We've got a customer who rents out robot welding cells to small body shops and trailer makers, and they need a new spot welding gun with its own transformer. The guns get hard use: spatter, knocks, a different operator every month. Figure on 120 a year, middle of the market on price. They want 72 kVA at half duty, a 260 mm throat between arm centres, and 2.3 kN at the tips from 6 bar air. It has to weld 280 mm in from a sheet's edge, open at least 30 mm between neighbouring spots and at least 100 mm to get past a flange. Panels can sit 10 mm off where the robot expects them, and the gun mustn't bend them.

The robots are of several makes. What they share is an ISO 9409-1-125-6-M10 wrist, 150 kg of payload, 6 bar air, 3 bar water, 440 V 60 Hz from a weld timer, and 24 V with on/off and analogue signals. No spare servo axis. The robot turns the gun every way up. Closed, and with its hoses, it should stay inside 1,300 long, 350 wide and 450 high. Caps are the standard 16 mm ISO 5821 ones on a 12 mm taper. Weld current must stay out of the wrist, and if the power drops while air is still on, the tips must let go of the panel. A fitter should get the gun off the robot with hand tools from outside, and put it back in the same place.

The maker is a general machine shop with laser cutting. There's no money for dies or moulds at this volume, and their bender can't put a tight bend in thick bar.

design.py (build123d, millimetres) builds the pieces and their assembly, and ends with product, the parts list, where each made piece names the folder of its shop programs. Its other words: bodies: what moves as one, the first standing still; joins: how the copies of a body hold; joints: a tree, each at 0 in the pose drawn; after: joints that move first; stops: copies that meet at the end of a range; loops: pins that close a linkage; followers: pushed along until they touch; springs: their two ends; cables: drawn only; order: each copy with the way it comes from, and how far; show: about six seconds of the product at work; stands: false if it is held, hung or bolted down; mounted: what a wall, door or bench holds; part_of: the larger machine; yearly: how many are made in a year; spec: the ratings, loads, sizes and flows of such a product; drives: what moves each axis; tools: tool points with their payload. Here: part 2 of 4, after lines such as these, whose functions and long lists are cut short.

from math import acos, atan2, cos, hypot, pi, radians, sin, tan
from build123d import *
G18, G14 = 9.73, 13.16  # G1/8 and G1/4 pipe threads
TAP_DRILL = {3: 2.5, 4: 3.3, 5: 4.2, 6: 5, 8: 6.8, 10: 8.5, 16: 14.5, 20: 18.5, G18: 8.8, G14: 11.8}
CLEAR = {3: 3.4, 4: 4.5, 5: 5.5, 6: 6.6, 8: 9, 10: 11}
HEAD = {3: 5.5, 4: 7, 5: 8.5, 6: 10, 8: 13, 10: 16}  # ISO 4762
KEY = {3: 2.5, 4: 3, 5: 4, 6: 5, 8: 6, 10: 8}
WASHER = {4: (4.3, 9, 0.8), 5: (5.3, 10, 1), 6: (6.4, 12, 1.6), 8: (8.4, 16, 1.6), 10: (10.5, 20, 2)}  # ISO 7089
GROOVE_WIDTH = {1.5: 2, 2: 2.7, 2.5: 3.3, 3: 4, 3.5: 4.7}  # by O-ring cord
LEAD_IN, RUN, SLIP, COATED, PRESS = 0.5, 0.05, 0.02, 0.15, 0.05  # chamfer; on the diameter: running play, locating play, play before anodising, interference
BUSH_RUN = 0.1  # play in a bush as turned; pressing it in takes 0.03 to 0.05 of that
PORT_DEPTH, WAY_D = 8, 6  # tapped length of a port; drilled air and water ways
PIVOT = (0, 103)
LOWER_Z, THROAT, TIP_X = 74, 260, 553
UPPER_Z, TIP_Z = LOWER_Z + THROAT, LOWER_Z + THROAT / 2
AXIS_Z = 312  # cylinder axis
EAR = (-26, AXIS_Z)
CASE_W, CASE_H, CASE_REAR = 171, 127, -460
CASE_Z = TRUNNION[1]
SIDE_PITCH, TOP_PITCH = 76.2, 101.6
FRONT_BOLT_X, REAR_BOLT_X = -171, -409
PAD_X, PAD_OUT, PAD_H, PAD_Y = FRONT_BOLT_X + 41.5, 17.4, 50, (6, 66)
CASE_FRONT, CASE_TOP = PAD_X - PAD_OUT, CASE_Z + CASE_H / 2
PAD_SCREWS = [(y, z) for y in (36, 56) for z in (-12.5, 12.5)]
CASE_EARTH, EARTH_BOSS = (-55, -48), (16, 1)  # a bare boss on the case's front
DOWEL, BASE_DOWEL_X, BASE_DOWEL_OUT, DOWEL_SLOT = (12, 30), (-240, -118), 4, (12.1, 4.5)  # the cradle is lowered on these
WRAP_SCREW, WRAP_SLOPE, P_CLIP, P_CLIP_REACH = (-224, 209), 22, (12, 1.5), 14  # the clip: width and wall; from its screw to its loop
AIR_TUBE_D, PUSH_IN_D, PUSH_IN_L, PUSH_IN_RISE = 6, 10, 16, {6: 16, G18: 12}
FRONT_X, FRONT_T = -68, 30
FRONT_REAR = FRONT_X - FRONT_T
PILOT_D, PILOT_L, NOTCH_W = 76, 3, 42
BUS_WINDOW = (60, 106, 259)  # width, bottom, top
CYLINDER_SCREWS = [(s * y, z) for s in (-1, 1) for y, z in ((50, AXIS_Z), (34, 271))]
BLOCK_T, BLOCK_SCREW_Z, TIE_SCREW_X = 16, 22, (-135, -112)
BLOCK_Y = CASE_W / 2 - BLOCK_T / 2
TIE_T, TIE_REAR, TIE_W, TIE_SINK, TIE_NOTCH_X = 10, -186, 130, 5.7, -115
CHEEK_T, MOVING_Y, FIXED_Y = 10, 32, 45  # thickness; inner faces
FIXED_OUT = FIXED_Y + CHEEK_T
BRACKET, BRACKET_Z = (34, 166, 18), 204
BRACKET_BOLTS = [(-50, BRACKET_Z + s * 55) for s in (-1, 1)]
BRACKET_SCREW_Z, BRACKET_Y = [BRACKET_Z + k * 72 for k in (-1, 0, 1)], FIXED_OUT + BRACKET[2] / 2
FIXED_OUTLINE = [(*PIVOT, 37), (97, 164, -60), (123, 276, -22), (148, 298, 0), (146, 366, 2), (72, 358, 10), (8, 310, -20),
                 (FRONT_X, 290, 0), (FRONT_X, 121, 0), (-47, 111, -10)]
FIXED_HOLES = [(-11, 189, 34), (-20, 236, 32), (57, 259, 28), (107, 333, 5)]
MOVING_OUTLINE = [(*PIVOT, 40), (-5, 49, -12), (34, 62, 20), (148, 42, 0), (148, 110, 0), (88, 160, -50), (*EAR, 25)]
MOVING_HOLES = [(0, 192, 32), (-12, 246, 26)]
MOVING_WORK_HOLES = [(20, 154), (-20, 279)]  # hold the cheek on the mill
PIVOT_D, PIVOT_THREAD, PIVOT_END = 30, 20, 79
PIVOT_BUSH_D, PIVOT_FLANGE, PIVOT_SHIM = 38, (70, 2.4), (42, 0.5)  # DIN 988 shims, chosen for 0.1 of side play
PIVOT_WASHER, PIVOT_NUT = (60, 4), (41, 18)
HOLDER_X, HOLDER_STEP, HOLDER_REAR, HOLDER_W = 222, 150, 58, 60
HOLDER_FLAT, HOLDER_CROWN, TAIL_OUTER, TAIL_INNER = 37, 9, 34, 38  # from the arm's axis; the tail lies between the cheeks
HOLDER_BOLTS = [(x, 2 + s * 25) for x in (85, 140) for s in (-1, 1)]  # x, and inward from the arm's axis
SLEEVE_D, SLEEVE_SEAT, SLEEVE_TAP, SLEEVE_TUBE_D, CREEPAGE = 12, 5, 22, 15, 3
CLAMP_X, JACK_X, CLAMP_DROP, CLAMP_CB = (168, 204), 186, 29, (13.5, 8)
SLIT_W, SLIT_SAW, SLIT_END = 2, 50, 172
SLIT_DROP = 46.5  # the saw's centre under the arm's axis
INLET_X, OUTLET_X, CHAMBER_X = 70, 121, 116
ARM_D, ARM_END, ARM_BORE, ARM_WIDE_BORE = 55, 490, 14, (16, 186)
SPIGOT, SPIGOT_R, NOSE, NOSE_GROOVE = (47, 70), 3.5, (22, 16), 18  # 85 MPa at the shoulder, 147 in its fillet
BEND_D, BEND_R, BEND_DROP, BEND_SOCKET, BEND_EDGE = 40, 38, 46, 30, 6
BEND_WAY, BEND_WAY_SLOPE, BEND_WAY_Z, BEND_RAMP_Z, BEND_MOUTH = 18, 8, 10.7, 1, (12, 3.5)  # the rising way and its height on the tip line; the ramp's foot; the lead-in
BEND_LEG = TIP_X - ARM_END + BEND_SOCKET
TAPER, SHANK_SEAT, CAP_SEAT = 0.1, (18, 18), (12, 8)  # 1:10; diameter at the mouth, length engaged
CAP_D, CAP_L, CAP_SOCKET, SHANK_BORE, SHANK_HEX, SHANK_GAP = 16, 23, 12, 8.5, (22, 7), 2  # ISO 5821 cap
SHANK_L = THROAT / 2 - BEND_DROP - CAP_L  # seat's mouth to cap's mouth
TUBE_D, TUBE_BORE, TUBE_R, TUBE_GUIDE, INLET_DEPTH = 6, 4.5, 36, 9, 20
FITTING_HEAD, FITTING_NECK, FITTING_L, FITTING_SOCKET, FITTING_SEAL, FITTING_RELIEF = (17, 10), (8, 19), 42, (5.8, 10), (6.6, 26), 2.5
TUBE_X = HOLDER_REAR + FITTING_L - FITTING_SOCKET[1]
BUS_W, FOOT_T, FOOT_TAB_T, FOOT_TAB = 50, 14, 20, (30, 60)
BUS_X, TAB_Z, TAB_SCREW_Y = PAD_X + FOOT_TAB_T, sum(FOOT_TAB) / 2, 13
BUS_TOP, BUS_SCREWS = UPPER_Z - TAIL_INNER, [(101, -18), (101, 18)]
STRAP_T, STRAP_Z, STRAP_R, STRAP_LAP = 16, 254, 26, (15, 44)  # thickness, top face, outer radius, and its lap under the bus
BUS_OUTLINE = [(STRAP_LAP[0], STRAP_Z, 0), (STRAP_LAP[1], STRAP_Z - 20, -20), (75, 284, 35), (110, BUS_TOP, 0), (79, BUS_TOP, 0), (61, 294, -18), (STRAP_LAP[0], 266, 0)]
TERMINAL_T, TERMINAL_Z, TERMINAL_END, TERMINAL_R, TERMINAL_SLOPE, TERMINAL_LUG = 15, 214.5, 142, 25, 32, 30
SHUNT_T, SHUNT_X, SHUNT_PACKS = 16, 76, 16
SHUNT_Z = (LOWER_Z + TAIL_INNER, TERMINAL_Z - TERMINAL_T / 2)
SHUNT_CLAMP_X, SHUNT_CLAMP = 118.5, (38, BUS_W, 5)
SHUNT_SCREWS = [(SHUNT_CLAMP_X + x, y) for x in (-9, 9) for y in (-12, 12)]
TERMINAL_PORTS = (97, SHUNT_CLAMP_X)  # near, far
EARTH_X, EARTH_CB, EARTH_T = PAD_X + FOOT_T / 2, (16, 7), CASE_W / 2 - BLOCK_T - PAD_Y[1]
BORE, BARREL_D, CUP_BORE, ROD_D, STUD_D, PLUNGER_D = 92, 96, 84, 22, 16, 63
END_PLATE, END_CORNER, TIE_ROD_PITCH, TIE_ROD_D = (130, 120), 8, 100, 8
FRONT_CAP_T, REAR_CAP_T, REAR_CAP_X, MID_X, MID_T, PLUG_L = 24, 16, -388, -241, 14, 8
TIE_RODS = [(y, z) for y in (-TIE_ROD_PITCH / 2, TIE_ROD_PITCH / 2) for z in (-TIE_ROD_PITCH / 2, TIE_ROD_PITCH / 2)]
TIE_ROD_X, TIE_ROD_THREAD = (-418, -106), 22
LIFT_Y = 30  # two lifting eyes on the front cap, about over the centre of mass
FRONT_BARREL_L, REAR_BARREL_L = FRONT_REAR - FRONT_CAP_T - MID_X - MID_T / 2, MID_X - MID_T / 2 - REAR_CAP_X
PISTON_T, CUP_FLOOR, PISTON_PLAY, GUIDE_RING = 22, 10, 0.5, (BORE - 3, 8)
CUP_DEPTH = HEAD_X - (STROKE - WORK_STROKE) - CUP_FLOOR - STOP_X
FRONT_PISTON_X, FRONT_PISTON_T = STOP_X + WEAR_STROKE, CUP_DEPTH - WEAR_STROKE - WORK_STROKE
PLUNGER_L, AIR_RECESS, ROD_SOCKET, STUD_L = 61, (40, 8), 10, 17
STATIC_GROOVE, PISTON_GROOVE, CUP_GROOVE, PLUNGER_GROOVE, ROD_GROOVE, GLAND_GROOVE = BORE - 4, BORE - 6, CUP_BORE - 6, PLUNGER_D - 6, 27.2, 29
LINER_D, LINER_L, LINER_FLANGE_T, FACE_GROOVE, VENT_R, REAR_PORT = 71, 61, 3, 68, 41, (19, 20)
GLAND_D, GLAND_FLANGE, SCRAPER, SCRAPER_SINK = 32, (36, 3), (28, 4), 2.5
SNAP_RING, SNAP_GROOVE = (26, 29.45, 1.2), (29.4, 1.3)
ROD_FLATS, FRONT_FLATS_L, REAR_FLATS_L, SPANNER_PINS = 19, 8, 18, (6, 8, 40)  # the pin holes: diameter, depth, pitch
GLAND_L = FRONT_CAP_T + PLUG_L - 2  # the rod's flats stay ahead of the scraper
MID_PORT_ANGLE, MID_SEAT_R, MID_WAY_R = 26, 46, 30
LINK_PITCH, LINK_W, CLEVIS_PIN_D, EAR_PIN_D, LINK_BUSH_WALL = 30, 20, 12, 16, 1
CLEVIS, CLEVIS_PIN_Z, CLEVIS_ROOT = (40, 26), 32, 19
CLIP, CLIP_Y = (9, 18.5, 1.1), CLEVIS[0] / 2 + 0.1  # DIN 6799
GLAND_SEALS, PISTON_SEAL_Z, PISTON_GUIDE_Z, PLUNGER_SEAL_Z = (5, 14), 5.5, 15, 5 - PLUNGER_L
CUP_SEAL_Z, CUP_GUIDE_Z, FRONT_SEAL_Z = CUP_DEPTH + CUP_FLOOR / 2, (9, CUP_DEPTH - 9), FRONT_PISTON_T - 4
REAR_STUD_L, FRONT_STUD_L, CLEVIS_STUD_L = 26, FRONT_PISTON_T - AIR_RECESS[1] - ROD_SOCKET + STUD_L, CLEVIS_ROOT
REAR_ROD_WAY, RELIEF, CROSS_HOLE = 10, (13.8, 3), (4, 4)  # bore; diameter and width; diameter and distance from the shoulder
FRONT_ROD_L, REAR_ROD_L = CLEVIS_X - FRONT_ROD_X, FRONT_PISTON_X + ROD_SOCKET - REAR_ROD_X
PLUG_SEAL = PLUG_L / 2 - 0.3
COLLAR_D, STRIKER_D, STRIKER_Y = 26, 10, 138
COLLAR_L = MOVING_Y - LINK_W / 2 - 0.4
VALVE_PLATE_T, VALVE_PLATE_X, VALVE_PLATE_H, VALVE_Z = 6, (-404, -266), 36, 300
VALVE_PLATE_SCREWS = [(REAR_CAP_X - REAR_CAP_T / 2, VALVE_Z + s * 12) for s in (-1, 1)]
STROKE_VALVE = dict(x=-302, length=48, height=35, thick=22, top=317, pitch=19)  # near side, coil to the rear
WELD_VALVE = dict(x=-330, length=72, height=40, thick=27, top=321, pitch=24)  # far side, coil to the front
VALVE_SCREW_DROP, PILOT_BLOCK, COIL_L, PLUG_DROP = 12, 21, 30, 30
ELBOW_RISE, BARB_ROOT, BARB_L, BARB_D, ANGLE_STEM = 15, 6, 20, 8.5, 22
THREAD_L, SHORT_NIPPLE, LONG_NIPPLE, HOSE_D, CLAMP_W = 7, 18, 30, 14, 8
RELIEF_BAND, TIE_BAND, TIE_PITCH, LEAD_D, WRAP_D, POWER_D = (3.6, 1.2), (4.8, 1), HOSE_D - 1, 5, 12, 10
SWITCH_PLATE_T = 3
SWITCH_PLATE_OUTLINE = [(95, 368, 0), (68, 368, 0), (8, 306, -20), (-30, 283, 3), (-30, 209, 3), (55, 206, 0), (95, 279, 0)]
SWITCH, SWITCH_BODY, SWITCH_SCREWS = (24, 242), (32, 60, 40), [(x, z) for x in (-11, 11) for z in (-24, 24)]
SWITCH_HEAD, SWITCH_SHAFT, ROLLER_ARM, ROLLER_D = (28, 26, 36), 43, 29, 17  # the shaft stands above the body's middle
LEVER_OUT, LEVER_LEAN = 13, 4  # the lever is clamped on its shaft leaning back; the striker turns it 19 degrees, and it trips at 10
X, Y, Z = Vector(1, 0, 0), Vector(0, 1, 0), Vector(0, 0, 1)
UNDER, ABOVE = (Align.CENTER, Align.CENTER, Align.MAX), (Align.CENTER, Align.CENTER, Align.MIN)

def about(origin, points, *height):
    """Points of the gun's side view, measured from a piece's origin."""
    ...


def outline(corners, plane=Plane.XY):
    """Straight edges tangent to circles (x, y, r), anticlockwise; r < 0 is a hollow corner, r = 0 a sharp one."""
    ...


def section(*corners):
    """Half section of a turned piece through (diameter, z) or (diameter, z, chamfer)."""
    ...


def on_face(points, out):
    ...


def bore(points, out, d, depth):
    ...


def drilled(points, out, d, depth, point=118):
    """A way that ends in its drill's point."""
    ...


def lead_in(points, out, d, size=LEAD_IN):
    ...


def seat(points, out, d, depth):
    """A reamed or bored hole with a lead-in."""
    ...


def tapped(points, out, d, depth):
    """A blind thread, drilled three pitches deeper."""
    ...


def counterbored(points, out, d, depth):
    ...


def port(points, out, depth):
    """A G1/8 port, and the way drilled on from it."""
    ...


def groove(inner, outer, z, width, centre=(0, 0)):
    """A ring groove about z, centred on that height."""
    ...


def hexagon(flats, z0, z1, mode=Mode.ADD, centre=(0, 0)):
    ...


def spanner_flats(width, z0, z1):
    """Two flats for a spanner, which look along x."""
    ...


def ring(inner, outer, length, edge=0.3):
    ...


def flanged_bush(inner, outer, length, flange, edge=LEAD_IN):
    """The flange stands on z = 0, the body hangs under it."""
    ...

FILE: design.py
def make_tie_plate():
    """Joins the side blocks to the transformer's wide faces; origin between the transformer's screws. Its notch clears the bus strap"""
    half = [(TIE_REAR + 8, -TIE_W / 2 + 8, 8), (CASE_FRONT - 3, -TIE_W / 2 - 3, -3), (CASE_FRONT + 2, -CASE_W / 2 + 2, 2), (FRONT_REAR - 2, -CASE_W / 2 + 2, 2),
            (FRONT_REAR - 2, -BUS_WINDOW[0] / 2 - 2, 2), (TIE_NOTCH_X + 5, 5 - BUS_WINDOW[0] / 2, -5)]
    screws = [(0, s * TOP_PITCH / 2, TIE_T) for s in (-1, 1)]
    with BuildPart() as part:
        extrude(outline(about((FRONT_BOLT_X, 0), half + [(x, -y, r) for x, y, r in half[::-1]])), TIE_T)
        bore(screws, Z, CLEAR[10], TIE_T)
        lead_in(screws, Z, CLEAR[10], TIE_SINK)
        bore([(x - FRONT_BOLT_X, s * BLOCK_Y, TIE_T) for x in TIE_SCREW_X for s in (-1, 1)], Z, CLEAR[8], TIE_T)
    return part.part


def make_cheek_bracket():
    with BuildPart() as part:
        Box(*BRACKET, align=(Align.MIN, Align.CENTER, Align.MIN))
        bore(about((FRONT_X, BRACKET_Z), BRACKET_BOLTS, BRACKET[2]), Z, CLEAR[10], BRACKET[2])
        counterbored([(BRACKET[0], z - BRACKET_Z, BRACKET[2] / 2) for z in BRACKET_SCREW_Z], X, 8, BRACKET[0])
    return part.part


UPPER_BOLTS, LOWER_BOLTS = [(x, UPPER_Z - z) for x, z in HOLDER_BOLTS], [(x, LOWER_Z + z) for x, z in HOLDER_BOLTS]
SWITCH_HOLES = [(SWITCH[0] + x, SWITCH[1] + z) for x, z in SWITCH_SCREWS]


def cheek(corners, holes, seats, bolts, inner):
    """Origin on the pivot. inner: the way that the face toward the holder looks."""
    face, out = CHEEK_T * (inner > 0), Z * inner
    with BuildPart() as part:
        extrude(outline(about(PIVOT, corners)), CHEEK_T)
        for x, z, d in about(PIVOT, holes):
            bore([(x, z, face)], out, d, CHEEK_T)
        for x, z, d in about(PIVOT, seats):
            seat([(x, z, face)], out, d, CHEEK_T)
            lead_in([(x, z, CHEEK_T - face)], -out, d)
        bore(about(PIVOT, bolts, face), out, CLEAR[8], CHEEK_T)
        seat(about(PIVOT, bolts, face), out, SLEEVE_D, SLEEVE_SEAT)
    return part.part


def fixed_cheek(inner, switch_holes=()):
    """Its rear edge bears on the front plate, and takes the cylinder's thrust off the bracket's bolts."""
    screws = [(*p, d) for spots, d in ((BRACKET_BOLTS, 10), (switch_holes, 4)) for p in spots]
    return cheek(FIXED_OUTLINE, FIXED_HOLES + screws, [(*PIVOT, PIVOT_D)], UPPER_BOLTS, inner)


def make_near_fixed_cheek():
    return fixed_cheek(-1, SWITCH_HOLES)


def make_far_fixed_cheek():
    return fixed_cheek(1)


def moving_cheek(inner):
    return cheek(MOVING_OUTLINE, MOVING_HOLES + [(*spot, CLEAR[6]) for spot in MOVING_WORK_HOLES], [(*PIVOT, PIVOT_BUSH_D), (*EAR, EAR_PIN_D)], LOWER_BOLTS, inner)


def make_near_moving_cheek():
    return moving_cheek(-1)


def make_far_moving_cheek():
    return moving_cheek(1)


def make_pivot_bush():
    """Its flange is shut in between the cheeks."""
    return flanged_bush(PIVOT_D + BUSH_RUN, PIVOT_BUSH_D + PRESS, CHEEK_T, PIVOT_FLANGE)


def make_pivot_shim():
    with BuildPart() as part:
        Cylinder(PIVOT_SHIM[0] / 2, PIVOT_SHIM[1], align=ABOVE)
        Hole((PIVOT_D + BUSH_RUN) / 2)
    return part.part


def make_pivot_pin():
    end = [(0, PIVOT_END), (PIVOT_THREAD, PIVOT_END, 1.2), (PIVOT_THREAD, FIXED_OUT), (PIVOT_D - SLIP, FIXED_OUT, 1)]
    with BuildPart() as part:
        revolve(section(*[(d, -z, *c) for d, z, *c in end], *end[::-1]), Axis.Z)
        for s in (-1, 1):
            groove(PIVOT_THREAD - 2.4, PIVOT_THREAD, s * (FIXED_OUT + 2), 4)
            with on_face([(0, 0, s * PIVOT_END)], Z * s):  # centres for grinding
                Cone(0, 2, 2 / tan(radians(30)), align=UNDER, mode=Mode.SUBTRACT)
    return part.part


def make_pivot_washer():
    return ring(PIVOT_THREAD + 0.5, *PIVOT_WASHER, LEAD_IN)


def make_pivot_nut():
    flats, height = PIVOT_NUT
    with BuildPart() as part:
        hexagon(flats, 0, height)
        revolve(section((PIVOT_THREAD, 0), (flats + 8, 0, 4.2), (flats + 8, height, 4.2), (PIVOT_THREAD, height)), Axis.Z, mode=Mode.INTERSECT)
    return part.part


# ================================================================ holders, arms and electrodes
def make_holder():
    """Origin on the arm's axis in the front face; z points into the throat."""
    half = HOLDER_W / 2
    with BuildPart() as part:
        extrude(outline([(-half, -HOLDER_FLAT, 0), (half, -HOLDER_FLAT, 0), (0, HOLDER_CROWN, half)], Plane.YZ), HOLDER_STEP - HOLDER_X)
        with Locations((HOLDER_STEP - HOLDER_X, 0, -TAIL_OUTER)):
            Box(HOLDER_STEP - HOLDER_REAR, HOLDER_W, TAIL_OUTER + TAIL_INNER, align=(Align.MAX, Align.CENTER, Align.MIN))
        bore([(0, 0, 0)], X, *SPIGOT)
        lead_in([(0, 0, 0)], X, SPIGOT[0], SPIGOT_R)
        # Water comes in at the tail, goes out through the inner tube and returns to the chamber round it
        seat([(-SPIGOT[1], 0, 0)], X, NOSE[0], HOLDER_X - SPIGOT[1] - CHAMBER_X)
        tail = [(HOLDER_REAR - HOLDER_X, 0, 0)]
        bore(tail, -X, G14, PORT_DEPTH + 1)
        drilled(tail, -X, TAP_DRILL[G14], INLET_DEPTH, 140)
        bore(tail, -X, TUBE_GUIDE, CHAMBER_X - HOLDER_REAR)
        lead_in([(HOLDER_REAR + INLET_DEPTH + 0.3 - HOLDER_X, 0, 0)], -X, TUBE_GUIDE)
        port([(x - HOLDER_X, 0, -TAIL_OUTER) for x in (INLET_X, OUTLET_X)], -Z, TAIL_OUTER)
        for s in (-1, 1):
            seat([(x - HOLDER_X, s * half, z) for x, z in HOLDER_BOLTS], Y * s, SLEEVE_TUBE_D, half)
        tapped([(x - HOLDER_X, y, TAIL_INNER) for x, y in SHUNT_SCREWS], Z, 6, 16)
        counterbored([(x - HOLDER_X, y, -TAIL_OUTER) for x, y in BUS_SCREWS], -Z, 8, TAIL_OUTER + TAIL_INNER)
        # Clamp: two screws across a sawn slit, and between them a thread for a dog-point screw that jacks it open
        clamps = [(x - HOLDER_X, -half, -CLAMP_DROP) for x in CLAMP_X]
        bore(clamps, -Y, 8, HOLDER_W)
        bore(clamps, -Y, CLEAR[8], half)
        bore(clamps, -Y, *CLAMP_CB)
        bore([(JACK_X - HOLDER_X, -half, -CLAMP_DROP)], -Y, 8, half - 5)
        bore([(JACK_X - HOLDER_X, -half, -CLAMP_DROP)], -Y, TAP_DRILL[8], half)
        with BuildSketch(Plane.XZ):
            with Locations((0, -SLIT_DROP)):
                SlotCenterToCenter(2 * (HOLDER_X - SLIT_END), SLIT_SAW)
        extrude(amount=SLIT_W / 2, both=True, mode=Mode.SUBTRACT)
    return part.part


TAIL_MIDDLE = ((HOLDER_REAR + HOLDER_STEP) / 2, (TAIL_INNER - TAIL_OUTER) / 2)
SHEET_T, SPACER_T = MOVING_Y - HOLDER_W / 2, FIXED_Y - MOVING_Y


def packing(thickness, hole, overhang=0):
    """Lies between holder and cheek; origin in the middle of the holder's tail."""
    with BuildPart() as part:
        with BuildSketch():
            RectangleRounded(HOLDER_STEP - HOLDER_REAR + 2 * overhang, TAIL_OUTER + TAIL_INNER + 2 * overhang, 2)
        extrude(amount=thickness)
        bore(about(TAIL_MIDDLE, HOLDER_BOLTS, thickness), Z, hole, thickness)
    return part.part


def make_insulating_sheet():
    return packing(SHEET_T, SLEEVE_TUBE_D + 0.2, CREEPAGE)


def make_holder_spacer():
    return packing(SPACER_T, SLEEVE_D + 0.2)


def make_insulating_tube():
    """Passes through the holder and both sheets; origin in its middle."""
    end = MOVING_Y - 0.2
    with BuildPart() as part:
        revolve(section((SLEEVE_D, -end, 0.3), (SLEEVE_TUBE_D - RUN, -end, 0.3), (SLEEVE_TUBE_D - RUN, end, 0.3), (SLEEVE_D, end, 0.3)), Axis.Z)
    return part.part


def tie_sleeve(cheek_y):
    """Stops short of its seats' floors, so that the screws' whole force clamps the holder; origin in its middle."""
    end = cheek_y + SLEEVE_SEAT - 0.5
    with BuildPart() as part:
        revolve(section((0, -end), (SLEEVE_D - RUN, -end, LEAD_IN), (SLEEVE_D - RUN, end, LEAD_IN), (0, end)), Axis.Z)
        for s in (-1, 1):
            tapped([(0, 0, s * end)], Z * s, 8, SLEEVE_TAP)
    return part.part


def make_short_tie_sleeve():
    return tie_sleeve(MOVING_Y)


def make_long_tie_sleeve():
    return tie_sleeve(FIXED_Y)


NOSE_SEAL_Z = -SPIGOT[1] - NOSE[1] / 2


def make_arm():
    """Origin in the shoulder. The spigot's end stands on the floor of its seat, and the fillet lies free in the seat's chamfer."""
    length, spigot, nose = ARM_END - HOLDER_X, -SPIGOT[1], -SPIGOT[1] - NOSE[1] + 0.5
    with BuildPart() as part:
        revolve(section((ARM_BORE, nose, 1), (NOSE[0] - RUN, nose, 1), (NOSE[0] - RUN, spigot), (SPIGOT[0] - SLIP, spigot, 1), (SPIGOT[0] - SLIP, 0), (ARM_D, 0, 0.3),
                        (ARM_D, length, 1), (BEND_D + 0.1, length, LEAD_IN), (BEND_D + 0.1, length - BEND_SOCKET), (ARM_BORE, length - BEND_SOCKET)), Axis.Z)
        fillet(part.edges().filter_by_position(Axis.Z, 0, 0).filter_by(GeomType.CIRCLE).sort_by(SortBy.RADIUS)[0], SPIGOT_R)
        drilled([(0, 0, length)], Z, *ARM_WIDE_BORE, 140)  # drilled from both ends
        groove(NOSE_GROOVE, NOSE[0], NOSE_SEAL_Z, GROOVE_WIDTH[2.5])
    return part.part


def bent_rod(d, radius, start, end):
    """Along x from start, round the bend, and up the z axis to end."""
    with BuildPart() as part:
        with BuildLine():
            FilletPolyline((start, 0, 0), (0, 0, 0), (0, 0, end), radius=radius)
        with BuildSketch(Plane.YZ.offset(start)):
            Circle(d / 2)
        sweep()
    return part.part


BEND_WAY_OUT, BEND_WAY_L = -X.rotate(Axis.Y, -BEND_WAY_SLOPE), BEND_LEG + 3
SEAT_DEPTH = SHANK_SEAT[1] + 2
SEAT_FLOOR = SHANK_SEAT[0] - TAPER * SEAT_DEPTH


def make_arm_end():
    """Origin where the arm's axis meets the tip line."""
    with BuildPart() as part:
        add(bent_rod(BEND_D, BEND_R, -BEND_LEG, BEND_DROP))
        fillet(part.faces().sort_by(Axis.Z)[-1].edges(), BEND_EDGE)
        # Taper seat 1:10. The way under it ends in a 45 degree ramp, which turns the water tube's nose up
        revolve(section((0, BEND_RAMP_Z), (SEAT_FLOOR, BEND_RAMP_Z + SEAT_FLOOR / 2), (SEAT_FLOOR, BEND_DROP - SEAT_DEPTH), (SHANK_SEAT[0], BEND_DROP), (0, BEND_DROP)), Axis.Z, mode=Mode.SUBTRACT)
        # The bender can't make this radius: the elbow is solid, and a wide, rising way leaves the water tube room for its R36
        drilled([Z * BEND_WAY_Z + BEND_WAY_OUT * BEND_WAY_L], BEND_WAY_OUT, BEND_WAY, BEND_WAY_L, 140)
        lead_in([(-BEND_LEG, 0, 0)], -X, *BEND_MOUTH)
    return part.part


def make_shank():
    """Origin in the mouth of its seat. The tip has the 12 mm 1:10 taper of an ISO 5821 cap."""
    root, tip, collar = SHANK_SEAT[0] + 0.03, CAP_SEAT[0] + 0.03, SHANK_GAP + SHANK_HEX[1]
    with BuildPart() as part:
        revolve(section((SHANK_BORE, -SHANK_SEAT[1]), (root - TAPER * SHANK_SEAT[1], -SHANK_SEAT[1], LEAD_IN), (root + TAPER * SHANK_GAP, SHANK_GAP), (CAP_D, SHANK_GAP),
                        (CAP_D, SHANK_L - 2, 1.5), (tip + TAPER * 2, SHANK_L - 2), (tip - TAPER * CAP_SEAT[1], SHANK_L + CAP_SEAT[1], 0.3), (SHANK_BORE, SHANK_L + CAP_SEAT[1])), Axis.Z)
        hexagon(SHANK_HEX[0], SHANK_GAP, collar)
        bore([(0, 0, collar)], Z, SHANK_BORE, collar)
    return part.part


def make_cap():
    with BuildPart() as part:
        revolve(section((CAP_SEAT[0], 0), (CAP_D, 0, 0.8), (CAP_D, CAP_L), (0, CAP_L), (0, CAP_SOCKET + 2), (CAP_SEAT[0] - TAPER * CAP_SOCKET, CAP_SOCKET)), Axis.Z)
        fillet(part.faces().sort_by(Axis.Z)[-1].edges(), 5.5)
    return part.part


def make_tube_fitting():
    """Shuts the holder's tail, takes the water in through its neck, and holds the inner tube in its nose, which is sealed between inlet and outlet"""
    (neck, shoulder), (flats, head), nose = FITTING_NECK, FITTING_HEAD, TUBE_GUIDE - 0.2
    with BuildPart() as part:
        revolve(section((0, -FITTING_L), (nose, -FITTING_L, 0.4), (nose, -shoulder), (neck, -shoulder), (neck, -PORT_DEPTH), (G14, -PORT_DEPTH, 0.8), (G14, 0), (0, 0)), Axis.Z)
        groove(FITTING_SEAL[0], TUBE_GUIDE, -FITTING_SEAL[1], GROOVE_WIDTH[1.5])
        groove(G14 - 2, G14 + 1, -FITTING_RELIEF / 2, FITTING_RELIEF)
        hexagon(flats, 0, head)
        seat([(0, 0, -FITTING_L)], -Z, *FITTING_SOCKET)
        bore([(0, 0, -FITTING_L)], -Z, TUBE_BORE, FITTING_L + HOLDER_REAR - INLET_X + 2.5)
        bore([(0, neck / 2, HOLDER_REAR - INLET_X - 1)], Y, TUBE_BORE, neck)
    return part.part


def make_water_tube():
    """Fed in from the holder's tail, and pushed home by its fitting. Its end is cut at 45 degrees, close under the cap"""
    end = BEND_DROP + SHANK_L + CAP_SOCKET - 3
    with BuildPart() as part:
        add(bent_rod(TUBE_D, TUBE_R, TUBE_X - TIP_X, end + TUBE_D))
        add(bent_rod(TUBE_BORE, TUBE_R, TUBE_X - TIP_X, end + TUBE_D), mode=Mode.SUBTRACT)
        with on_face([(0, 0, end)], (0, 1, 1)):
            Cylinder(2 * TUBE_D, 2 * TUBE_D, align=ABOVE, mode=Mode.SUBTRACT)
    return part.part


# ================================================================ bus bars and shunt
def make_bus_foot():
    """Carries the current from a pad to the middle plane; the two feet are turned half round to each other"""
    inner, outer = (-y for y in PAD_Y)
    low, high = FOOT_TAB
    with BuildPart() as part:
        extrude(outline([(outer + 2, 2 - PAD_H / 2, 2), (inner - 2, 2 - PAD_H / 2, 2), (inner + 5, low - 5, -5), (BUS_W / 2 - 2, low + 2, 2),
                         (BUS_W / 2 - 2, high - 2, 2), (outer + 20, high - 20, 20)]), FOOT_TAB_T)
        with Locations((0, low - 5, FOOT_T)):
            Box(CASE_W, CASE_H, FOOT_T, align=(Align.CENTER, Align.MAX, Align.MIN), mode=Mode.SUBTRACT)
        bore([(-y, z, FOOT_T) for y, z in PAD_SCREWS], Z, CLEAR[8], FOOT_T)
        bore([(s * TAB_SCREW_Y, TAB_Z, FOOT_TAB_T) for s in (-1, 1)], Z, 8, FOOT_TAB_T)
        tapped([(outer, 0, FOOT_T / 2)], -X, 6, 14)
    return part.part


UPPER_BUS = (STRAP_LAP[0], STRAP_Z)


def make_upper_bus():
    with BuildPart() as part:
        extrude(outline(about(UPPER_BUS, BUS_OUTLINE)), BUS_W / 2, both=True)
        tapped([(x - UPPER_BUS[0], BUS_TOP - UPPER_BUS[1], y) for x, y in BUS_SCREWS], Y, 8, 21)
    return part.part


def make_bus_strap():
    """Copper foils, press-welded at both ends. It lets the upper bus find its holder, and keeps the arm's load off the transformer's pad"""
    top, foot, end = STRAP_Z - CASE_Z - TAB_Z, FOOT_TAB[0] - TAB_Z, STRAP_LAP[1] - BUS_X
    with BuildPart() as part:
        extrude(outline([(0, foot, 0), (STRAP_T, foot, 0), (STRAP_R, top - STRAP_R, STRAP_T - STRAP_R), (end, top - STRAP_T, 0), (end, top, 0), (STRAP_R, top - STRAP_R, STRAP_R)]), BUS_W / 2, both=True)
        bore([(0, 0, s * TAB_SCREW_Y) for s in (-1, 1)], -X, CLEAR[8], STRAP_T + 2)
    return part.part


TERMINAL = (BUS_X, CASE_Z - TAB_Z)
TERMINAL_KNEE = TERMINAL_LUG / 2 + TERMINAL_R * tan(radians(90 - TERMINAL_SLOPE) / 2)
TERMINAL_RISE = TERMINAL_Z - TERMINAL[1]
TERMINAL_PATH = [(TERMINAL_T / 2, 0, -TERMINAL_LUG / 2), (TERMINAL_T / 2, 0, TERMINAL_KNEE),
                 (TERMINAL_T / 2 + (TERMINAL_RISE - TERMINAL_KNEE) / tan(radians(TERMINAL_SLOPE)), 0, TERMINAL_RISE), (TERMINAL_END - BUS_X, 0, TERMINAL_RISE)]


def make_terminal_bar():
    """Flat bar, bent twice; origin between the screws of its lug."""
    with BuildPart() as part:
        with BuildLine():
            FilletPolyline(*TERMINAL_PATH, radius=TERMINAL_R)
        with BuildSketch(Plane(TERMINAL_PATH[0])):
            Rectangle(TERMINAL_T, BUS_W)
        sweep()
        bore([(0, s * TAB_SCREW_Y, 0) for s in (-1, 1)], -X, CLEAR[8], TERMINAL_T)
        bore([(x - BUS_X, y, TERMINAL_RISE + TERMINAL_T / 2) for x, y in SHUNT_SCREWS], Z, 6, TERMINAL_T)
        tapped([(TERMINAL_END - BUS_X, 0, TERMINAL_RISE)], X, G18, PORT_DEPTH)
        drilled([(TERMINAL_END - BUS_X, 0, TERMINAL_RISE)], X, WAY_D + 1, TERMINAL_END - TERMINAL_PORTS[0] + WAY_D / 2 + 1)
        for x, s in zip(TERMINAL_PORTS, (-1, 1)):
            port([(x - BUS_X, s * BUS_W / 2, TERMINAL_RISE)], Y * s, BUS_W / 2)
    return part.part


SHUNT_R = (SHUNT_Z[1] - SHUNT_Z[0]) / 2


def make_shunt():
    """Copper foils, press-welded at both ends; origin in the centre of the U."""
    end, pad, pack = TERMINAL_END - SHUNT_X, SHUNT_CLAMP_X - SHUNT_CLAMP[0] / 2 - SHUNT_X, SHUNT_T / SHUNT_PACKS
    with BuildPart() as part:
        with BuildSketch(Plane.XZ):
            for k in range(SHUNT_PACKS):
                with Locations((pad, 0)):
                    SlotCenterToCenter(2 * pad, 2 * (SHUNT_R - k * pack))
                    SlotCenterToCenter(2 * pad, 2 * (SHUNT_R - (k + (0.8 if k < SHUNT_PACKS - 1 else 1)) * pack), mode=Mode.SUBTRACT)
                    Rectangle(4 * SHUNT_R, 4 * SHUNT_R, align=(Align.MIN, Align.CENTER), mode=Mode.SUBTRACT)
            with Locations(*[(pad, s * (SHUNT_R - SHUNT_T / 2)) for s in (-1, 1)]):
                Rectangle(end - pad, SHUNT_T, align=(Align.MIN, Align.CENTER))
        extrude(amount=BUS_W / 2, both=True)
        bore([(x - SHUNT_X, y, SHUNT_R) for x, y in SHUNT_SCREWS], Z, CLEAR[6], 2 * SHUNT_R)
    return part.part


def make_shunt_clamp():
    with BuildPart() as part:
        with BuildSketch():
            RectangleRounded(*SHUNT_CLAMP[:2], 2)
            with Locations(*about((SHUNT_CLAMP_X, 0), SHUNT_SCREWS)):
                Circle(CLEAR[6] / 2, mode=Mode.SUBTRACT)
        extrude(amount=SHUNT_CLAMP[2])
    return part.part


def make_earth_strap():
    """Ties the foot of the fixed arm to the transformer's earthed case; origin on its screw in the foot's edge"""
    boss, drop, inward, lug = CASE_FRONT + EARTH_BOSS[1] - EARTH_X, CASE_EARTH[1], -CASE_EARTH[0] - PAD_Y[1], FOOT_T / 2
    with BuildPart() as part:
        extrude(outline([(boss, drop - lug, 0), (boss + 2 * lug, drop - lug, 0), (0, 0, lug), (boss, drop + lug, 0)]), EARTH_T)
        extrude(outline([(drop - lug, 0, 0), (drop, inward, lug), (drop + lug, 0, 0)], Plane.YZ.offset(boss)), EARTH_T)
        bore([(0, 0, EARTH_T)], Z, CLEAR[6], EARTH_T)
        bore([(boss, drop, inward)], -X, CLEAR[6], EARTH_T)
    return part.part


# ================================================================ cylinder; z runs along the rod, to the front
def elbow_height(valve):
    return valve["top"] + ELBOW_RISE - AXIS_Z


def end_plate(thickness):
    with BuildSketch(Plane.XY.offset(-thickness)) as sketch:
        Rectangle(*END_PLATE)
        chamfer(sketch.vertices(), END_CORNER)
    return sketch.sketch


def make_front_cap():
    inner, rise = -FRONT_CAP_T - PLUG_L, elbow_height(STROKE_VALVE)
    with BuildPart() as part:
        extrude(end_plate(FRONT_CAP_T), FRONT_CAP_T)
        revolve(section((0, inner), (BORE - RUN, inner, 1), (BORE - RUN, -1), (PILOT_D - COATED, -1), (PILOT_D - COATED, PILOT_L, LEAD_IN), (0, PILOT_L)), Axis.Z)
        groove(STATIC_GROOVE, BORE, -FRONT_CAP_T - PLUG_SEAL, GROOVE_WIDTH[2.5])
        bore([(0, 0, inner)], -Z, BORE - 12, 1)  # lets the air in ahead of the stop piston
        bore([(0, 0, inner)], -Z, GLAND_FLANGE[0] + 1, GLAND_FLANGE[1] + 1)
        seat([(0, 0, inner + GLAND_FLANGE[1] + 1)], -Z, GLAND_D, PILOT_L - inner)
        tapped([(*p, -FRONT_CAP_T) for p in TIE_RODS], -Z, TIE_ROD_D, 17)
        tapped([(s * LIFT_Y, END_PLATE[1] / 2, -FRONT_CAP_T / 2) for s in (-1, 1)], Y, 8, 14)  # lifting eyes
        tapped(about((0, AXIS_Z), CYLINDER_SCREWS, 0), Z, 8, 16)
        port([(-END_PLATE[0] / 2, rise, -FRONT_CAP_T / 2)], -X, END_PLATE[0] / 2 - 21)
        bore([(-25, rise, inner)], -Z, 5, PLUG_L + FRONT_CAP_T / 2)
    return part.part


def make_rear_cap():
    """Origin in its front face."""
    floor = -LINER_FLANGE_T
    with BuildPart() as part:
        extrude(end_plate(REAR_CAP_T), REAR_CAP_T)
        seat([(0, 0, 0)], Z, BARREL_D, LINER_FLANGE_T)
        groove(FACE_GROOVE, FACE_GROOVE + 2 * GROOVE_WIDTH[2.5], floor, 4)
        groove(2 * VENT_R - 4, 2 * VENT_R + 4, floor, 4)
        bore([(*p, 0) for p in TIE_RODS], Z, CLEAR[8], REAR_CAP_T)
        for spot, way in ((REAR_PORT, WAY_D), ((0, -VENT_R), 4)):  # the plunger's air, and the breather
            bore([(*spot, -REAR_CAP_T)], -Z, G18, PORT_DEPTH - 0.5)
            bore([(*spot, -REAR_CAP_T)], -Z, TAP_DRILL[G18], PORT_DEPTH + 1.5)
            bore([(*spot, -REAR_CAP_T)], -Z, way, REAR_CAP_T)
        for s in (-1, 1):
            tapped([(s * END_PLATE[0] / 2, z - AXIS_Z, -REAR_CAP_T / 2) for _, z in VALVE_PLATE_SCREWS], X * s, 6, 13)
    return part.part

def mid_port(side):
    """The way that a port of the port plate looks, across the cylinder."""
    return Vector(side * cos(radians(MID_PORT_ANGLE)), sin(radians(MID_PORT_ANGLE)), 0)


def make_port_plate():
    """The near port opens behind the front piston, the far one ahead of the rear piston."""
    half = MID_T / 2
    end = [(ROD_D + 0.1, half + PLUG_L, LEAD_IN), (BORE - RUN, half + PLUG_L, 1), (BORE - RUN, half), (BARREL_D, half, 0.3)]
    with BuildPart() as part:
        revolve(section(*[(d, -z, *c) for d, z, *c in end], *end[::-1]), Axis.Z)
        groove(ROD_D, ROD_GROOVE, 0, GROOVE_WIDTH[3])
        for s in (-1, 1):
            groove(STATIC_GROOVE, BORE, s * (half + PLUG_SEAL), GROOVE_WIDTH[2.5])
            with on_face([mid_port(s) * MID_SEAT_R], mid_port(s)):
                Box(30, 30, 5, align=ABOVE, mode=Mode.SUBTRACT)
            port([mid_port(s) * MID_SEAT_R], mid_port(s), MID_SEAT_R - MID_WAY_R + 3)
            bore([mid_port(s) * MID_WAY_R - Z * s * (half + PLUG_L)], -Z * s, 5, half + PLUG_L)
    return part.part


def barrel(length):
    with BuildPart() as part:
        revolve(section((BORE, 0, 1), (BARREL_D, 0, 0.3), (BARREL_D, length, 0.3), (BORE, length, 1)), Axis.Z)
    return part.part


def make_front_barrel():
    return barrel(FRONT_BARREL_L)


def make_rear_barrel():
    return barrel(REAR_BARREL_L)


def make_return_liner():
    """The small cylinder that opens the jaw. The room round it breathes through the flange."""
    web = LINER_FLANGE_T + 5
    with BuildPart() as part:
        revolve(section((PLUNGER_D, 0, LEAD_IN), (BARREL_D - COATED, 0, LEAD_IN), (BARREL_D - COATED, LINER_FLANGE_T), (BORE - COATED, LINER_FLANGE_T), (BORE - COATED, web, LEAD_IN), (LINER_D, web),
                        (LINER_D, LINER_L, LEAD_IN), (PLUNGER_D, LINER_L, 1.5)), Axis.Z)
        bore([(0, s * VENT_R, web) for s in (-1, 1)], Z, 4, web)
    return part.part


def make_tie_rod():
    with BuildPart() as part:
        length = TIE_ROD_X[1] - TIE_ROD_X[0]
        revolve(section((0, 0), (TIE_ROD_D, 0, 0.8), (TIE_ROD_D, length, 0.8), (0, length)), Axis.Z)
    return part.part


def make_rod_gland():
    """Origin under its flange, which lies inside the cylinder."""
    length = GLAND_L - GLAND_FLANGE[1] - 1
    floor = length - SCRAPER_SINK - SCRAPER[1]
    with BuildPart() as part:
        revolve(section((ROD_D + BUSH_RUN, -GLAND_FLANGE[1], LEAD_IN), (GLAND_FLANGE[0], -GLAND_FLANGE[1], LEAD_IN), (GLAND_FLANGE[0], 0), (GLAND_D + PRESS, 0),
                        (GLAND_D + PRESS, length, 0.8), (SCRAPER[0], length, 0.3), (SCRAPER[0], floor), (ROD_D + BUSH_RUN, floor)), Axis.Z)
        groove(SCRAPER[0] - 1, SNAP_GROOVE[0], length - SCRAPER_SINK + SNAP_GROOVE[1] / 2, SNAP_GROOVE[1])
        groove(GLAND_GROOVE, GLAND_D + 1, GLAND_SEALS[0], GROOVE_WIDTH[2])
        groove(ROD_D, ROD_GROOVE, GLAND_SEALS[1], GROOVE_WIDTH[3])
    return part.part


def make_stop_piston():
    """A cup in which the front piston runs; origin in its rim, which stops on the port plate."""
    outer, top = BORE - PISTON_PLAY, CUP_DEPTH + CUP_FLOOR
    with BuildPart() as part:
        revolve(section((CUP_BORE, 0, 1), (outer, 0, LEAD_IN), (outer, top, LEAD_IN), (ROD_D + COATED, top, LEAD_IN), (ROD_D + COATED, CUP_DEPTH, LEAD_IN), (CUP_BORE, CUP_DEPTH)), Axis.Z)
        groove(PISTON_GROOVE, BORE, CUP_SEAL_Z, GROOVE_WIDTH[3.5])
        groove(ROD_D, ROD_GROOVE, CUP_SEAL_Z, GROOVE_WIDTH[3])
        for z in CUP_GUIDE_Z:
            groove(GUIDE_RING[0], BORE, z, GUIDE_RING[1] + 0.2)
    return part.part


def make_front_piston():
    """Its rods guide it, and its seal stays in the cup when that is right forward. Origin in the rear face."""
    outer, floor = CUP_BORE - PISTON_PLAY, FRONT_PISTON_T - AIR_RECESS[1]
    with BuildPart() as part:
        revolve(section((STUD_D + 0.1, 0), (outer, 0, LEAD_IN), (outer, FRONT_PISTON_T, LEAD_IN), (AIR_RECESS[0], FRONT_PISTON_T), (AIR_RECESS[0], floor), (STUD_D + 0.1, floor, LEAD_IN)), Axis.Z)
        groove(CUP_GROOVE, CUP_BORE, FRONT_SEAL_Z, GROOVE_WIDTH[3.5])
        seat([(0, 0, 0)], -Z, ROD_D + 0.1, ROD_SOCKET)
        groove(ROD_D, ROD_GROOVE, ROD_SOCKET / 2, GROOVE_WIDTH[3])
    return part.part


def make_rear_piston():
    """Origin in the piston's rear face. The plunger's end has two holes for a pin spanner."""
    outer, (pin, depth, pitch) = BORE - PISTON_PLAY, SPANNER_PINS
    with BuildPart() as part:
        revolve(section((0, -PLUNGER_L), (PLUNGER_D - 0.3, -PLUNGER_L, 1), (PLUNGER_D - 0.3, 0), (outer, 0, LEAD_IN), (outer, PISTON_T, LEAD_IN), (0, PISTON_T)), Axis.Z)
        groove(PISTON_GROOVE, BORE, PISTON_SEAL_Z, GROOVE_WIDTH[3.5])
        groove(GUIDE_RING[0], BORE, PISTON_GUIDE_Z, GUIDE_RING[1] + 0.2)
        groove(PLUNGER_GROOVE, PLUNGER_D, PLUNGER_SEAL_Z, GROOVE_WIDTH[3.5])
        bore([(0, 0, PISTON_T)], Z, *AIR_RECESS)
        tapped([(0, 0, PISTON_T - AIR_RECESS[1])], Z, STUD_D, REAR_STUD_L + 3)
        drilled([(0, s * pitch / 2, -PLUNGER_L) for s in (-1, 1)], -Z, pin, depth)
    return part.part


def piston_rod(length, rear_stud, front_stud):
    """Origin in the rear shoulder. Weld air passes through the cross hole and along the axis."""
    front = [(STUD_D, length), (STUD_D, length + front_stud, 1.2)] if front_stud else []
    with BuildPart() as part:
        revolve(section((0, -rear_stud), (STUD_D, -rear_stud, 1.2), (STUD_D, 0), (ROD_D, 0, 0.8), (ROD_D, length, 0.8), *front, (0, length + front_stud)), Axis.Z)
        bore([(ROD_D / 2, 0, CROSS_HOLE[1])], X, CROSS_HOLE[0], ROD_D)
    return part.part


def make_front_rod():
    with BuildPart() as part:
        add(piston_rod(FRONT_ROD_L, FRONT_STUD_L, CLEVIS_STUD_L))
        groove(RELIEF[0], STUD_D, FRONT_ROD_L + RELIEF[1] / 2, RELIEF[1])
        spanner_flats(ROD_FLATS, FRONT_ROD_L - FRONT_FLATS_L, FRONT_ROD_L)
        bore([(0, 0, -FRONT_STUD_L)], -Z, WAY_D, FRONT_STUD_L + CROSS_HOLE[1] + 2)
    return part.part


def make_rear_rod():
    with BuildPart() as part:
        add(piston_rod(REAR_ROD_L, REAR_STUD_L, 0))
        groove(RELIEF[0], STUD_D, -RELIEF[1] / 2, RELIEF[1])
        spanner_flats(ROD_FLATS, 0, REAR_FLATS_L)  # they stop short of the port plate's seal
        tapped([(0, 0, REAR_ROD_L)], Z, STUD_D, STUD_L + 3)
        bore([(0, 0, REAR_ROD_L)], Z, REAR_ROD_WAY, REAR_ROD_L - CROSS_HOLE[1] + 2)
    return part.part


def make_clevis():
    width, height = CLEVIS
    with BuildPart() as part:
        extrude(outline([(-height / 2, 0, 0), (height / 2, 0, 0), (0, CLEVIS_PIN_Z, height / 2)], Plane.YZ), width / 2, both=True)
        with Locations((0, 0, CLEVIS_ROOT)):
            Box(LINK_W + 0.4, width, width, align=ABOVE, mode=Mode.SUBTRACT)
        bore([(0, 0, 0)], -Z, STUD_D, CLEVIS_ROOT)
        for s in (-1, 1):
            seat([(s * width / 2, 0, CLEVIS_PIN_Z)], X * s, CLEVIS_PIN_D, width / 2)
        bore([(width / 2, 0, CLEVIS_ROOT / 2)], X, 5, width / 2)  # locking screw
    return part.part


def make_clevis_pin():
    end = CLIP_Y + 4
    with BuildPart() as part:
        revolve(section((0, -end), (CLEVIS_PIN_D - SLIP, -end, LEAD_IN), (CLEVIS_PIN_D - SLIP, end, LEAD_IN), (0, end)), Axis.Z)
        for s in (-1, 1):
            groove(CLIP[0], CLEVIS_PIN_D, s * (CLIP_Y + CLIP[2] / 2), CLIP[2] + 0.05)
    return part.part


def make_link():
    eyes = ((0, CLEVIS_PIN_D + 2 * LINK_BUSH_WALL), (LINK_PITCH, EAR_PIN_D + 2 * LINK_BUSH_WALL))
    with BuildPart() as part:
        extrude(outline([(x, 0, d / 2 + 5) for x, d in eyes]), LINK_W / 2, both=True)
        for x, d in eyes:
            for s in (-1, 1):
                seat([(x, 0, s * LINK_W / 2)], Z * s, d, LINK_W / 2)
    return part.part


def link_bush(pin):
    return ring(pin + 0.04, pin + 2 * LINK_BUSH_WALL + 0.04, LINK_W, 0.2)


def make_ear_pin():
    """Origin in the middle plane. Its thin end is the striker of the open switch."""
    end = MOVING_Y + CHEEK_T
    with BuildPart() as part:
        revolve(section((0, -end), (EAR_PIN_D - SLIP, -end, 0.8), (EAR_PIN_D - SLIP, end + 2, 0.8), (STRIKER_D, end + 2), (STRIKER_D, STRIKER_Y, 0.8), (0, STRIKER_Y)), Axis.Z)
    return part.part


def make_pin_collar():
    with BuildPart() as part:
        add(ring(EAR_PIN_D, COLLAR_D, COLLAR_L, LEAD_IN))
        bore([(COLLAR_D / 2, 0, COLLAR_L / 2)], X, 5, COLLAR_D / 2)
    return part.part


def make_guide_ring():
    with BuildPart() as part:
        Cylinder((BORE - RUN) / 2, GUIDE_RING[1])
        Hole(GUIDE_RING[0] / 2)
        Box(BORE, 2, GUIDE_RING[1], align=(Align.MIN, Align.CENTER, Align.CENTER), mode=Mode.SUBTRACT)
    return part.part


def make_snap_ring():
    inner, outer, thick = SNAP_RING
    with BuildPart() as part:
        Cylinder(outer / 2, thick, align=ABOVE)
        Hole(inner / 2)
        Box(outer, 6, 2 * thick, align=(Align.MIN, Align.CENTER, Align.CENTER), mode=Mode.SUBTRACT)
    return part.part


def make_scraper():
    """Floats behind its snap ring, and centres itself on the rod."""
    return ring(ROD_D + RUN, SCRAPER[0] - 0.2, SCRAPER[1])


# ================================================================ valves and switch
def valve_screws(valve):
    return [(valve["x"] + s * valve["pitch"] / 2, VALVE_Z - VALVE_SCREW_DROP) for s in (-1, 1)]


VALVE_PLATE = (VALVE_PLATE_SCREWS[0][0], VALVE_Z)


def make_valve_plate():
    """Takes either valve; origin between its screws on the rear cap."""
    with BuildPart() as part:
        with BuildSketch():
            with Locations((sum(VALVE_PLATE_X) / 2 - VALVE_PLATE[0], 0)):
                RectangleRounded(VALVE_PLATE_X[1] - VALVE_PLATE_X[0], VALVE_PLATE_H + 4, 2)
        extrude(amount=VALVE_PLATE_T)
        bore(about(VALVE_PLATE, VALVE_PLATE_SCREWS, VALVE_PLATE_T), Z, CLEAR[6], VALVE_PLATE_T)
        bore(about(VALVE_PLATE, valve_screws(STROKE_VALVE) + [(x, 2 * VALVE_Z - z) for x, z in valve_screws(WELD_VALVE)], VALVE_PLATE_T), Z, 4, VALVE_PLATE_T)
    return part.part


def valve_ports(valve):
    """Two outlets on top, the first next to the coil; exhaust, inlet and exhaust underneath."""
    half, middle = valve["height"] / 2, valve["thick"] / 2
    return [((k * valve["pitch"], half, middle), Y) for k in (-0.5, 0.5)] + [((k * valve["pitch"], -half, middle), -Y) for k in (-1, 0, 1)]


def valve_body(valve):
    """Origin in the middle of the mounting face."""
    level = VALVE_Z - VALVE_SCREW_DROP - valve["top"] + valve["height"] / 2
    with BuildPart() as part:
        Box(valve["length"] + 2, valve["height"], valve["thick"], align=ABOVE)
        chamfer(part.edges().filter_by(Axis.X), 1)
        for mouth, out in valve_ports(valve):
            bore([mouth], out, G18, PORT_DEPTH + 1)
        bore([(s * valve["pitch"] / 2, level, valve["thick"]) for s in (-1, 1)], Z, 4.3, valve["thick"])
    return part.part


def valve_coil(valve):
    """Pilot, coil and its DIN 43650 plug."""
    start, half, thick = -valve["length"] / 2 - 1, valve["height"] / 2, valve["thick"]
    rear = start - PILOT_BLOCK - COIL_L
    with BuildPart() as part:
        with Locations((start - PILOT_BLOCK / 2, 0)):
            Box(PILOT_BLOCK, 2 * half - 1, thick, align=ABOVE)
        with Locations((rear + COIL_L / 2, -1, thick / 2)):
            Box(COIL_L, 2 * half - 6, 21)
        with Locations((rear + COIL_L / 2 - 1, 2 - half - PLUG_DROP / 2, thick / 2)):
            Box(COIL_L - 2, PLUG_DROP, 20)
        with on_face([(rear + COIL_L - 2, -half - 20, thick / 2)], X):
            Cylinder(7, 14, align=ABOVE)
        with on_face([(rear, 0, thick / 2)], -X):
            Cylinder(7, 5, align=ABOVE)
        with on_face([(start - PILOT_BLOCK / 2, half - 0.5, thick / 2)], Y):  # manual override
            Cylinder(4.5, 4, align=ABOVE)
    return part.part


def valve_end(valve):
    with BuildPart() as part:
        with Locations((valve["length"] / 2 + 4, 0)):
            Box(6, valve["height"] - 1, valve["thick"], align=ABOVE)
        fillet(part.edges().filter_by(Axis.X), 2)
    return part.part


def make_switch_plate():
    with BuildPart() as part:
        extrude(outline(about(SWITCH, SWITCH_PLATE_OUTLINE)), SWITCH_PLATE_T)
        bore(about(SWITCH, UPPER_BOLTS[:2], SWITCH_PLATE_T), Z, CLEAR[8], SWITCH_PLATE_T)
        bore([(*p, SWITCH_PLATE_T) for p in SWITCH_SCREWS], Z, CLEAR[4], SWITCH_PLATE_T)
    return part.part


def make_switch_body():
    width, height, depth = SWITCH_BODY
    with BuildPart() as part:
        Box(width, height, depth, align=ABOVE)
        fillet(part.edges().filter_by(Axis.Z), 3)
        with Locations((0, 0, depth - 8)):  # seam of the lid
            Box(width + 2, height + 2, 0.8, mode=Mode.SUBTRACT)
            Box(width - 1.6, height - 1.6, 0.8)
        with on_face([(0, -height / 2, depth / 2)], -Y):
            Cylinder(12, 7, align=ABOVE)
        bore([(*p, depth) for p in SWITCH_SCREWS], Z, 4.3, depth)
    return part.part


def make_switch_head():
    with BuildPart() as part:
        with Locations((0, SWITCH_SHAFT, 3)):
            Box(*SWITCH_HEAD, align=ABOVE)
        fillet(part.edges().filter_by(Axis.Y), 3)
        bore([(0, SWITCH_SHAFT, 3 + SWITCH_HEAD[2])], Z, 7.1, 16)
    return part.part


def make_switch_lever():
    """Origin on its shaft, in the face of the switch's head."""
    with BuildPart() as part:
        Cylinder(3.5, 2 * LEVER_OUT)
        with Locations((0, 0, 2)):
            Box(16, 20, LEVER_OUT - 2, align=ABOVE)
        with BuildSketch(Plane.XY.offset(LEVER_OUT)):
            with Locations((0, (ROLLER_ARM - 56) / 2)):
                SlotCenterToCenter(ROLLER_ARM + 56, 12, rotation=90)
            with Locations((0, -19)):
                SlotCenterToCenter(18, 4.5, rotation=90, mode=Mode.SUBTRACT)
        extrude(amount=3)
        with Locations((0, 0, LEVER_OUT + 3)):
            Cylinder(4.5, 4, align=ABOVE)
        with Locations((0, ROLLER_ARM, LEVER_OUT + 3)):
            Cylinder(ROLLER_D / 2, 8, align=ABOVE)
            Cylinder(3, 9, align=ABOVE)
    return part.part


# ================================================================ fittings and fasteners
def barb(plane):
    """A hose barb, still without its bore, along the plane's normal."""
    ribs = [corner for k in range(3) for corner in ((BARB_D - 1, 8 + 4 * k), (BARB_D + 0.3, 8 + 4 * k))]
    revolve(plane * section((0, -1), (BARB_D - 1, -1), *ribs, (BARB_D - 1, BARB_L), (0, BARB_L)), Axis(plane.origin, plane.z_dir))


def make_hose_tail():
    with BuildPart() as part:
        Cylinder(G18 / 2, THREAD_L, align=UNDER)
        hexagon(12, 0, 4)
        barb(Plane.XY.offset(4))
        Hole(WAY_D / 2)
    return part.part


ELBOW_BARB = Plane((BARB_ROOT, 0, ELBOW_RISE), x_dir=Z, z_dir=X)
ANGLE_BARB = Plane(Z * ANGLE_STEM + (X + Z).normalized() * BARB_ROOT, x_dir=Y, z_dir=X + Z)


def make_hose_elbow():
    with BuildPart() as part:
        Box(2 * BARB_ROOT, 2 * BARB_ROOT, ELBOW_RISE + BARB_ROOT, align=ABOVE)
        chamfer(part.edges().filter_by(Axis.Z) + part.faces().sort_by(Axis.Z)[-1].edges(), 1.5)
        Cylinder(G18 / 2, THREAD_L, align=UNDER)
        barb(ELBOW_BARB)
        bore([(0, 0, -THREAD_L)], -Z, WAY_D, THREAD_L + ELBOW_RISE + 3.5)
        bore([ELBOW_BARB.origin + X * BARB_L], X, 5.5, BARB_L + BARB_ROOT)
    return part.part


def make_banjo():
    """A swivel elbow: a key turns its hollow screw from above, while the barb stands still."""
    top = ELBOW_RISE + BARB_ROOT
    with BuildPart() as part:
        revolve(section((0, -THREAD_L), (G18, -THREAD_L), (G18, 0), (2 * BARB_ROOT + 1, 0), (2 * BARB_ROOT + 1, top, LEAD_IN), (2 * BARB_ROOT, top), (2 * BARB_ROOT, top + 4, LEAD_IN), (0, top + 4)), Axis.Z)
        hexagon(5, top, top + 4, Mode.SUBTRACT)
        barb(ELBOW_BARB)
        bore([(0, 0, -THREAD_L)], -Z, WAY_D, THREAD_L + ELBOW_RISE + 3.5)
        bore([ELBOW_BARB.origin + X * BARB_L], X, 5.5, BARB_L + BARB_ROOT)
    return part.part


def push_in_elbow(d, length):
    """A swivel elbow for the equalizer's tubes; its collet looks along x"""
    rise = PUSH_IN_RISE[d]
    with BuildPart() as part:
        Cylinder(d / 2, length, align=UNDER)
        hexagon(PUSH_IN_D + 2 * (d > 6), 0, 5)
        Cylinder(PUSH_IN_D / 2, rise + PUSH_IN_D / 2 + 0.5, align=ABOVE)
        with on_face([(0, 0, rise)], X):
            Cylinder(PUSH_IN_D / 2 - 0.3, PUSH_IN_L, align=ABOVE)
        bore([(0, 0, -length)], -Z, 3.5, length + rise + 2)
        bore([(PUSH_IN_L, 0, rise)], X, 3, PUSH_IN_L)
        bore([(PUSH_IN_L, 0, rise)], X, AIR_TUBE_D, 10)
    return part.part


def make_angle_tail():
    knee, out = Z * ANGLE_STEM, ANGLE_BARB.z_dir
    with BuildPart() as part:
        with BuildLine():
            FilletPolyline((0, 0, 0), knee, ANGLE_BARB.origin, radius=10)
        with BuildSketch():
            Circle(5.5)
        sweep()
        hexagon(12, 0, 10)
        Cylinder(G18 / 2, THREAD_L, align=UNDER)
        barb(ANGLE_BARB)
        bore([(0, 0, -THREAD_L)], -Z, WAY_D, THREAD_L + ANGLE_STEM + 1)
        bore([ANGLE_BARB.origin + out * BARB_L], out, 5.5, BARB_L + BARB_ROOT + 1)
    return part.part


def nipple(length):
    with BuildPart() as part:
        hexagon(12, 0, length)
        Cylinder(G18 / 2, THREAD_L, align=UNDER)
        bore([(0, 0, length)], Z, G18, PORT_DEPTH)
        Hole(WAY_D / 2)
    return part.part


def make_silencer():
    with BuildPart() as part:
        hexagon(13, 0, 4)
        Cylinder(5, 5, align=ABOVE)
        Cylinder(G18 / 2, THREAD_L, align=UNDER)
        Hole(2)
    return part.part


def set_screw(d, length):
    with BuildPart() as part:
        revolve(section((0, -length), (d, -length, 0.6), (d, 0), (0, 0)), Axis.Z)
        hexagon(d / 2, -0.4 * length, 0, Mode.SUBTRACT)
    return part.part


def make_hose_clamp():
    """Worm-drive clamp; the hose runs along z and the housing lies on +x."""
    reach = HOSE_D / 2 + 3.5
    with BuildPart() as part:
        Cylinder(HOSE_D / 2 + 0.7, CLAMP_W)
        with Locations((reach, 0, 0)):
            Box(7, 11, CLAMP_W - 1)
        with on_face([(reach + 0.5, -5.5, 0)], Y):
            Cylinder(2, 12, align=ABOVE)
        with on_face([(reach + 0.5, 6.5, 0)], Y):
            Cylinder(3.3, 4, align=ABOVE)
        Hole(HOSE_D / 2)
    return part.part


def make_cable_tie():
    """Drawn tight round two hoses that run along z."""
    width, thick = TIE_BAND
    with BuildPart() as part:
        with BuildSketch():
            SlotCenterToCenter(TIE_PITCH, TIE_PITCH + 2 * thick)
            with Locations((-3, TIE_PITCH / 2 + 2.5)):
                Rectangle(6, 4)
            SlotCenterToCenter(TIE_PITCH, TIE_PITCH, mode=Mode.SUBTRACT)
        extrude(amount=width / 2, both=True)
    return part.part


def make_relief_tie():
    """Drawn tight round a lead inside the junction box; it can't pass the notch"""
    width, thick = RELIEF_BAND
    with BuildPart() as part:
        with BuildSketch():
            Circle(LEAD_D / 2 + thick)
            with Locations((LEAD_D / 2 + 2.5, 0)):
                Rectangle(4, 5)
            Circle(LEAD_D / 2, mode=Mode.SUBTRACT)
        extrude(amount=width)
    return part.part


def make_p_clip():
    """Origin under its screw; the wrapped lead runs along x."""
    width, wall = P_CLIP
    with BuildPart() as part:
        with BuildSketch(Plane.YZ):
            with Locations((-width / 2, 0)):
                Rectangle(P_CLIP_REACH + width / 2, 2 * wall, align=(Align.MIN, Align.MIN))
            with Locations((P_CLIP_REACH, WRAP_D / 2 + wall)):
                Circle(WRAP_D / 2 + wall)
                Circle(WRAP_D / 2, mode=Mode.SUBTRACT)
        extrude(amount=width / 2, both=True)
        bore([(0, 0, 2 * wall)], Z, WASHER[5][0], 2 * wall)
    return part.part


def cap_screw(d, length):
    with BuildPart() as part:
        revolve(section((0, -length), (d, -length, min(0.6, 0.12 * d)), (d, 0), (HEAD[d], 0), (HEAD[d], d, 0.09 * d), (0, d)), Axis.Z)
        hexagon(KEY[d], 0.45 * d, d, Mode.SUBTRACT)
    return part.part


def countersunk_screw(d, length):
    with BuildPart() as part:
        revolve(section((0, -length), (d, -length, 0.1 * d), (d, -0.62 * d), (2.24 * d, 0), (0, 0)), Axis.Z)
        hexagon(KEY[d] * 0.75, -0.44 * d, 0, Mode.SUBTRACT)
    return part.part


def washer(inner, outer, thick):
    with BuildPart() as part:
        Cylinder(outer / 2, thick, align=ABOVE)
        Hole(inner / 2)
    return part.part


def make_dowel():
    d, length = DOWEL
    with BuildPart() as part:
        revolve(section((0, 0), (d, 0, d / 10), (d, length, d / 10), (0, length)), Axis.Z)
    return part.part


def make_tie_rod_nut():
    with BuildPart() as part:
        hexagon(13, 0, 6.8)
        revolve(section((8, 0), (15.2, 0, 0.9), (15.2, 6.8, 0.9), (8, 6.8)), Axis.Z, mode=Mode.INTERSECT)
    return part.part
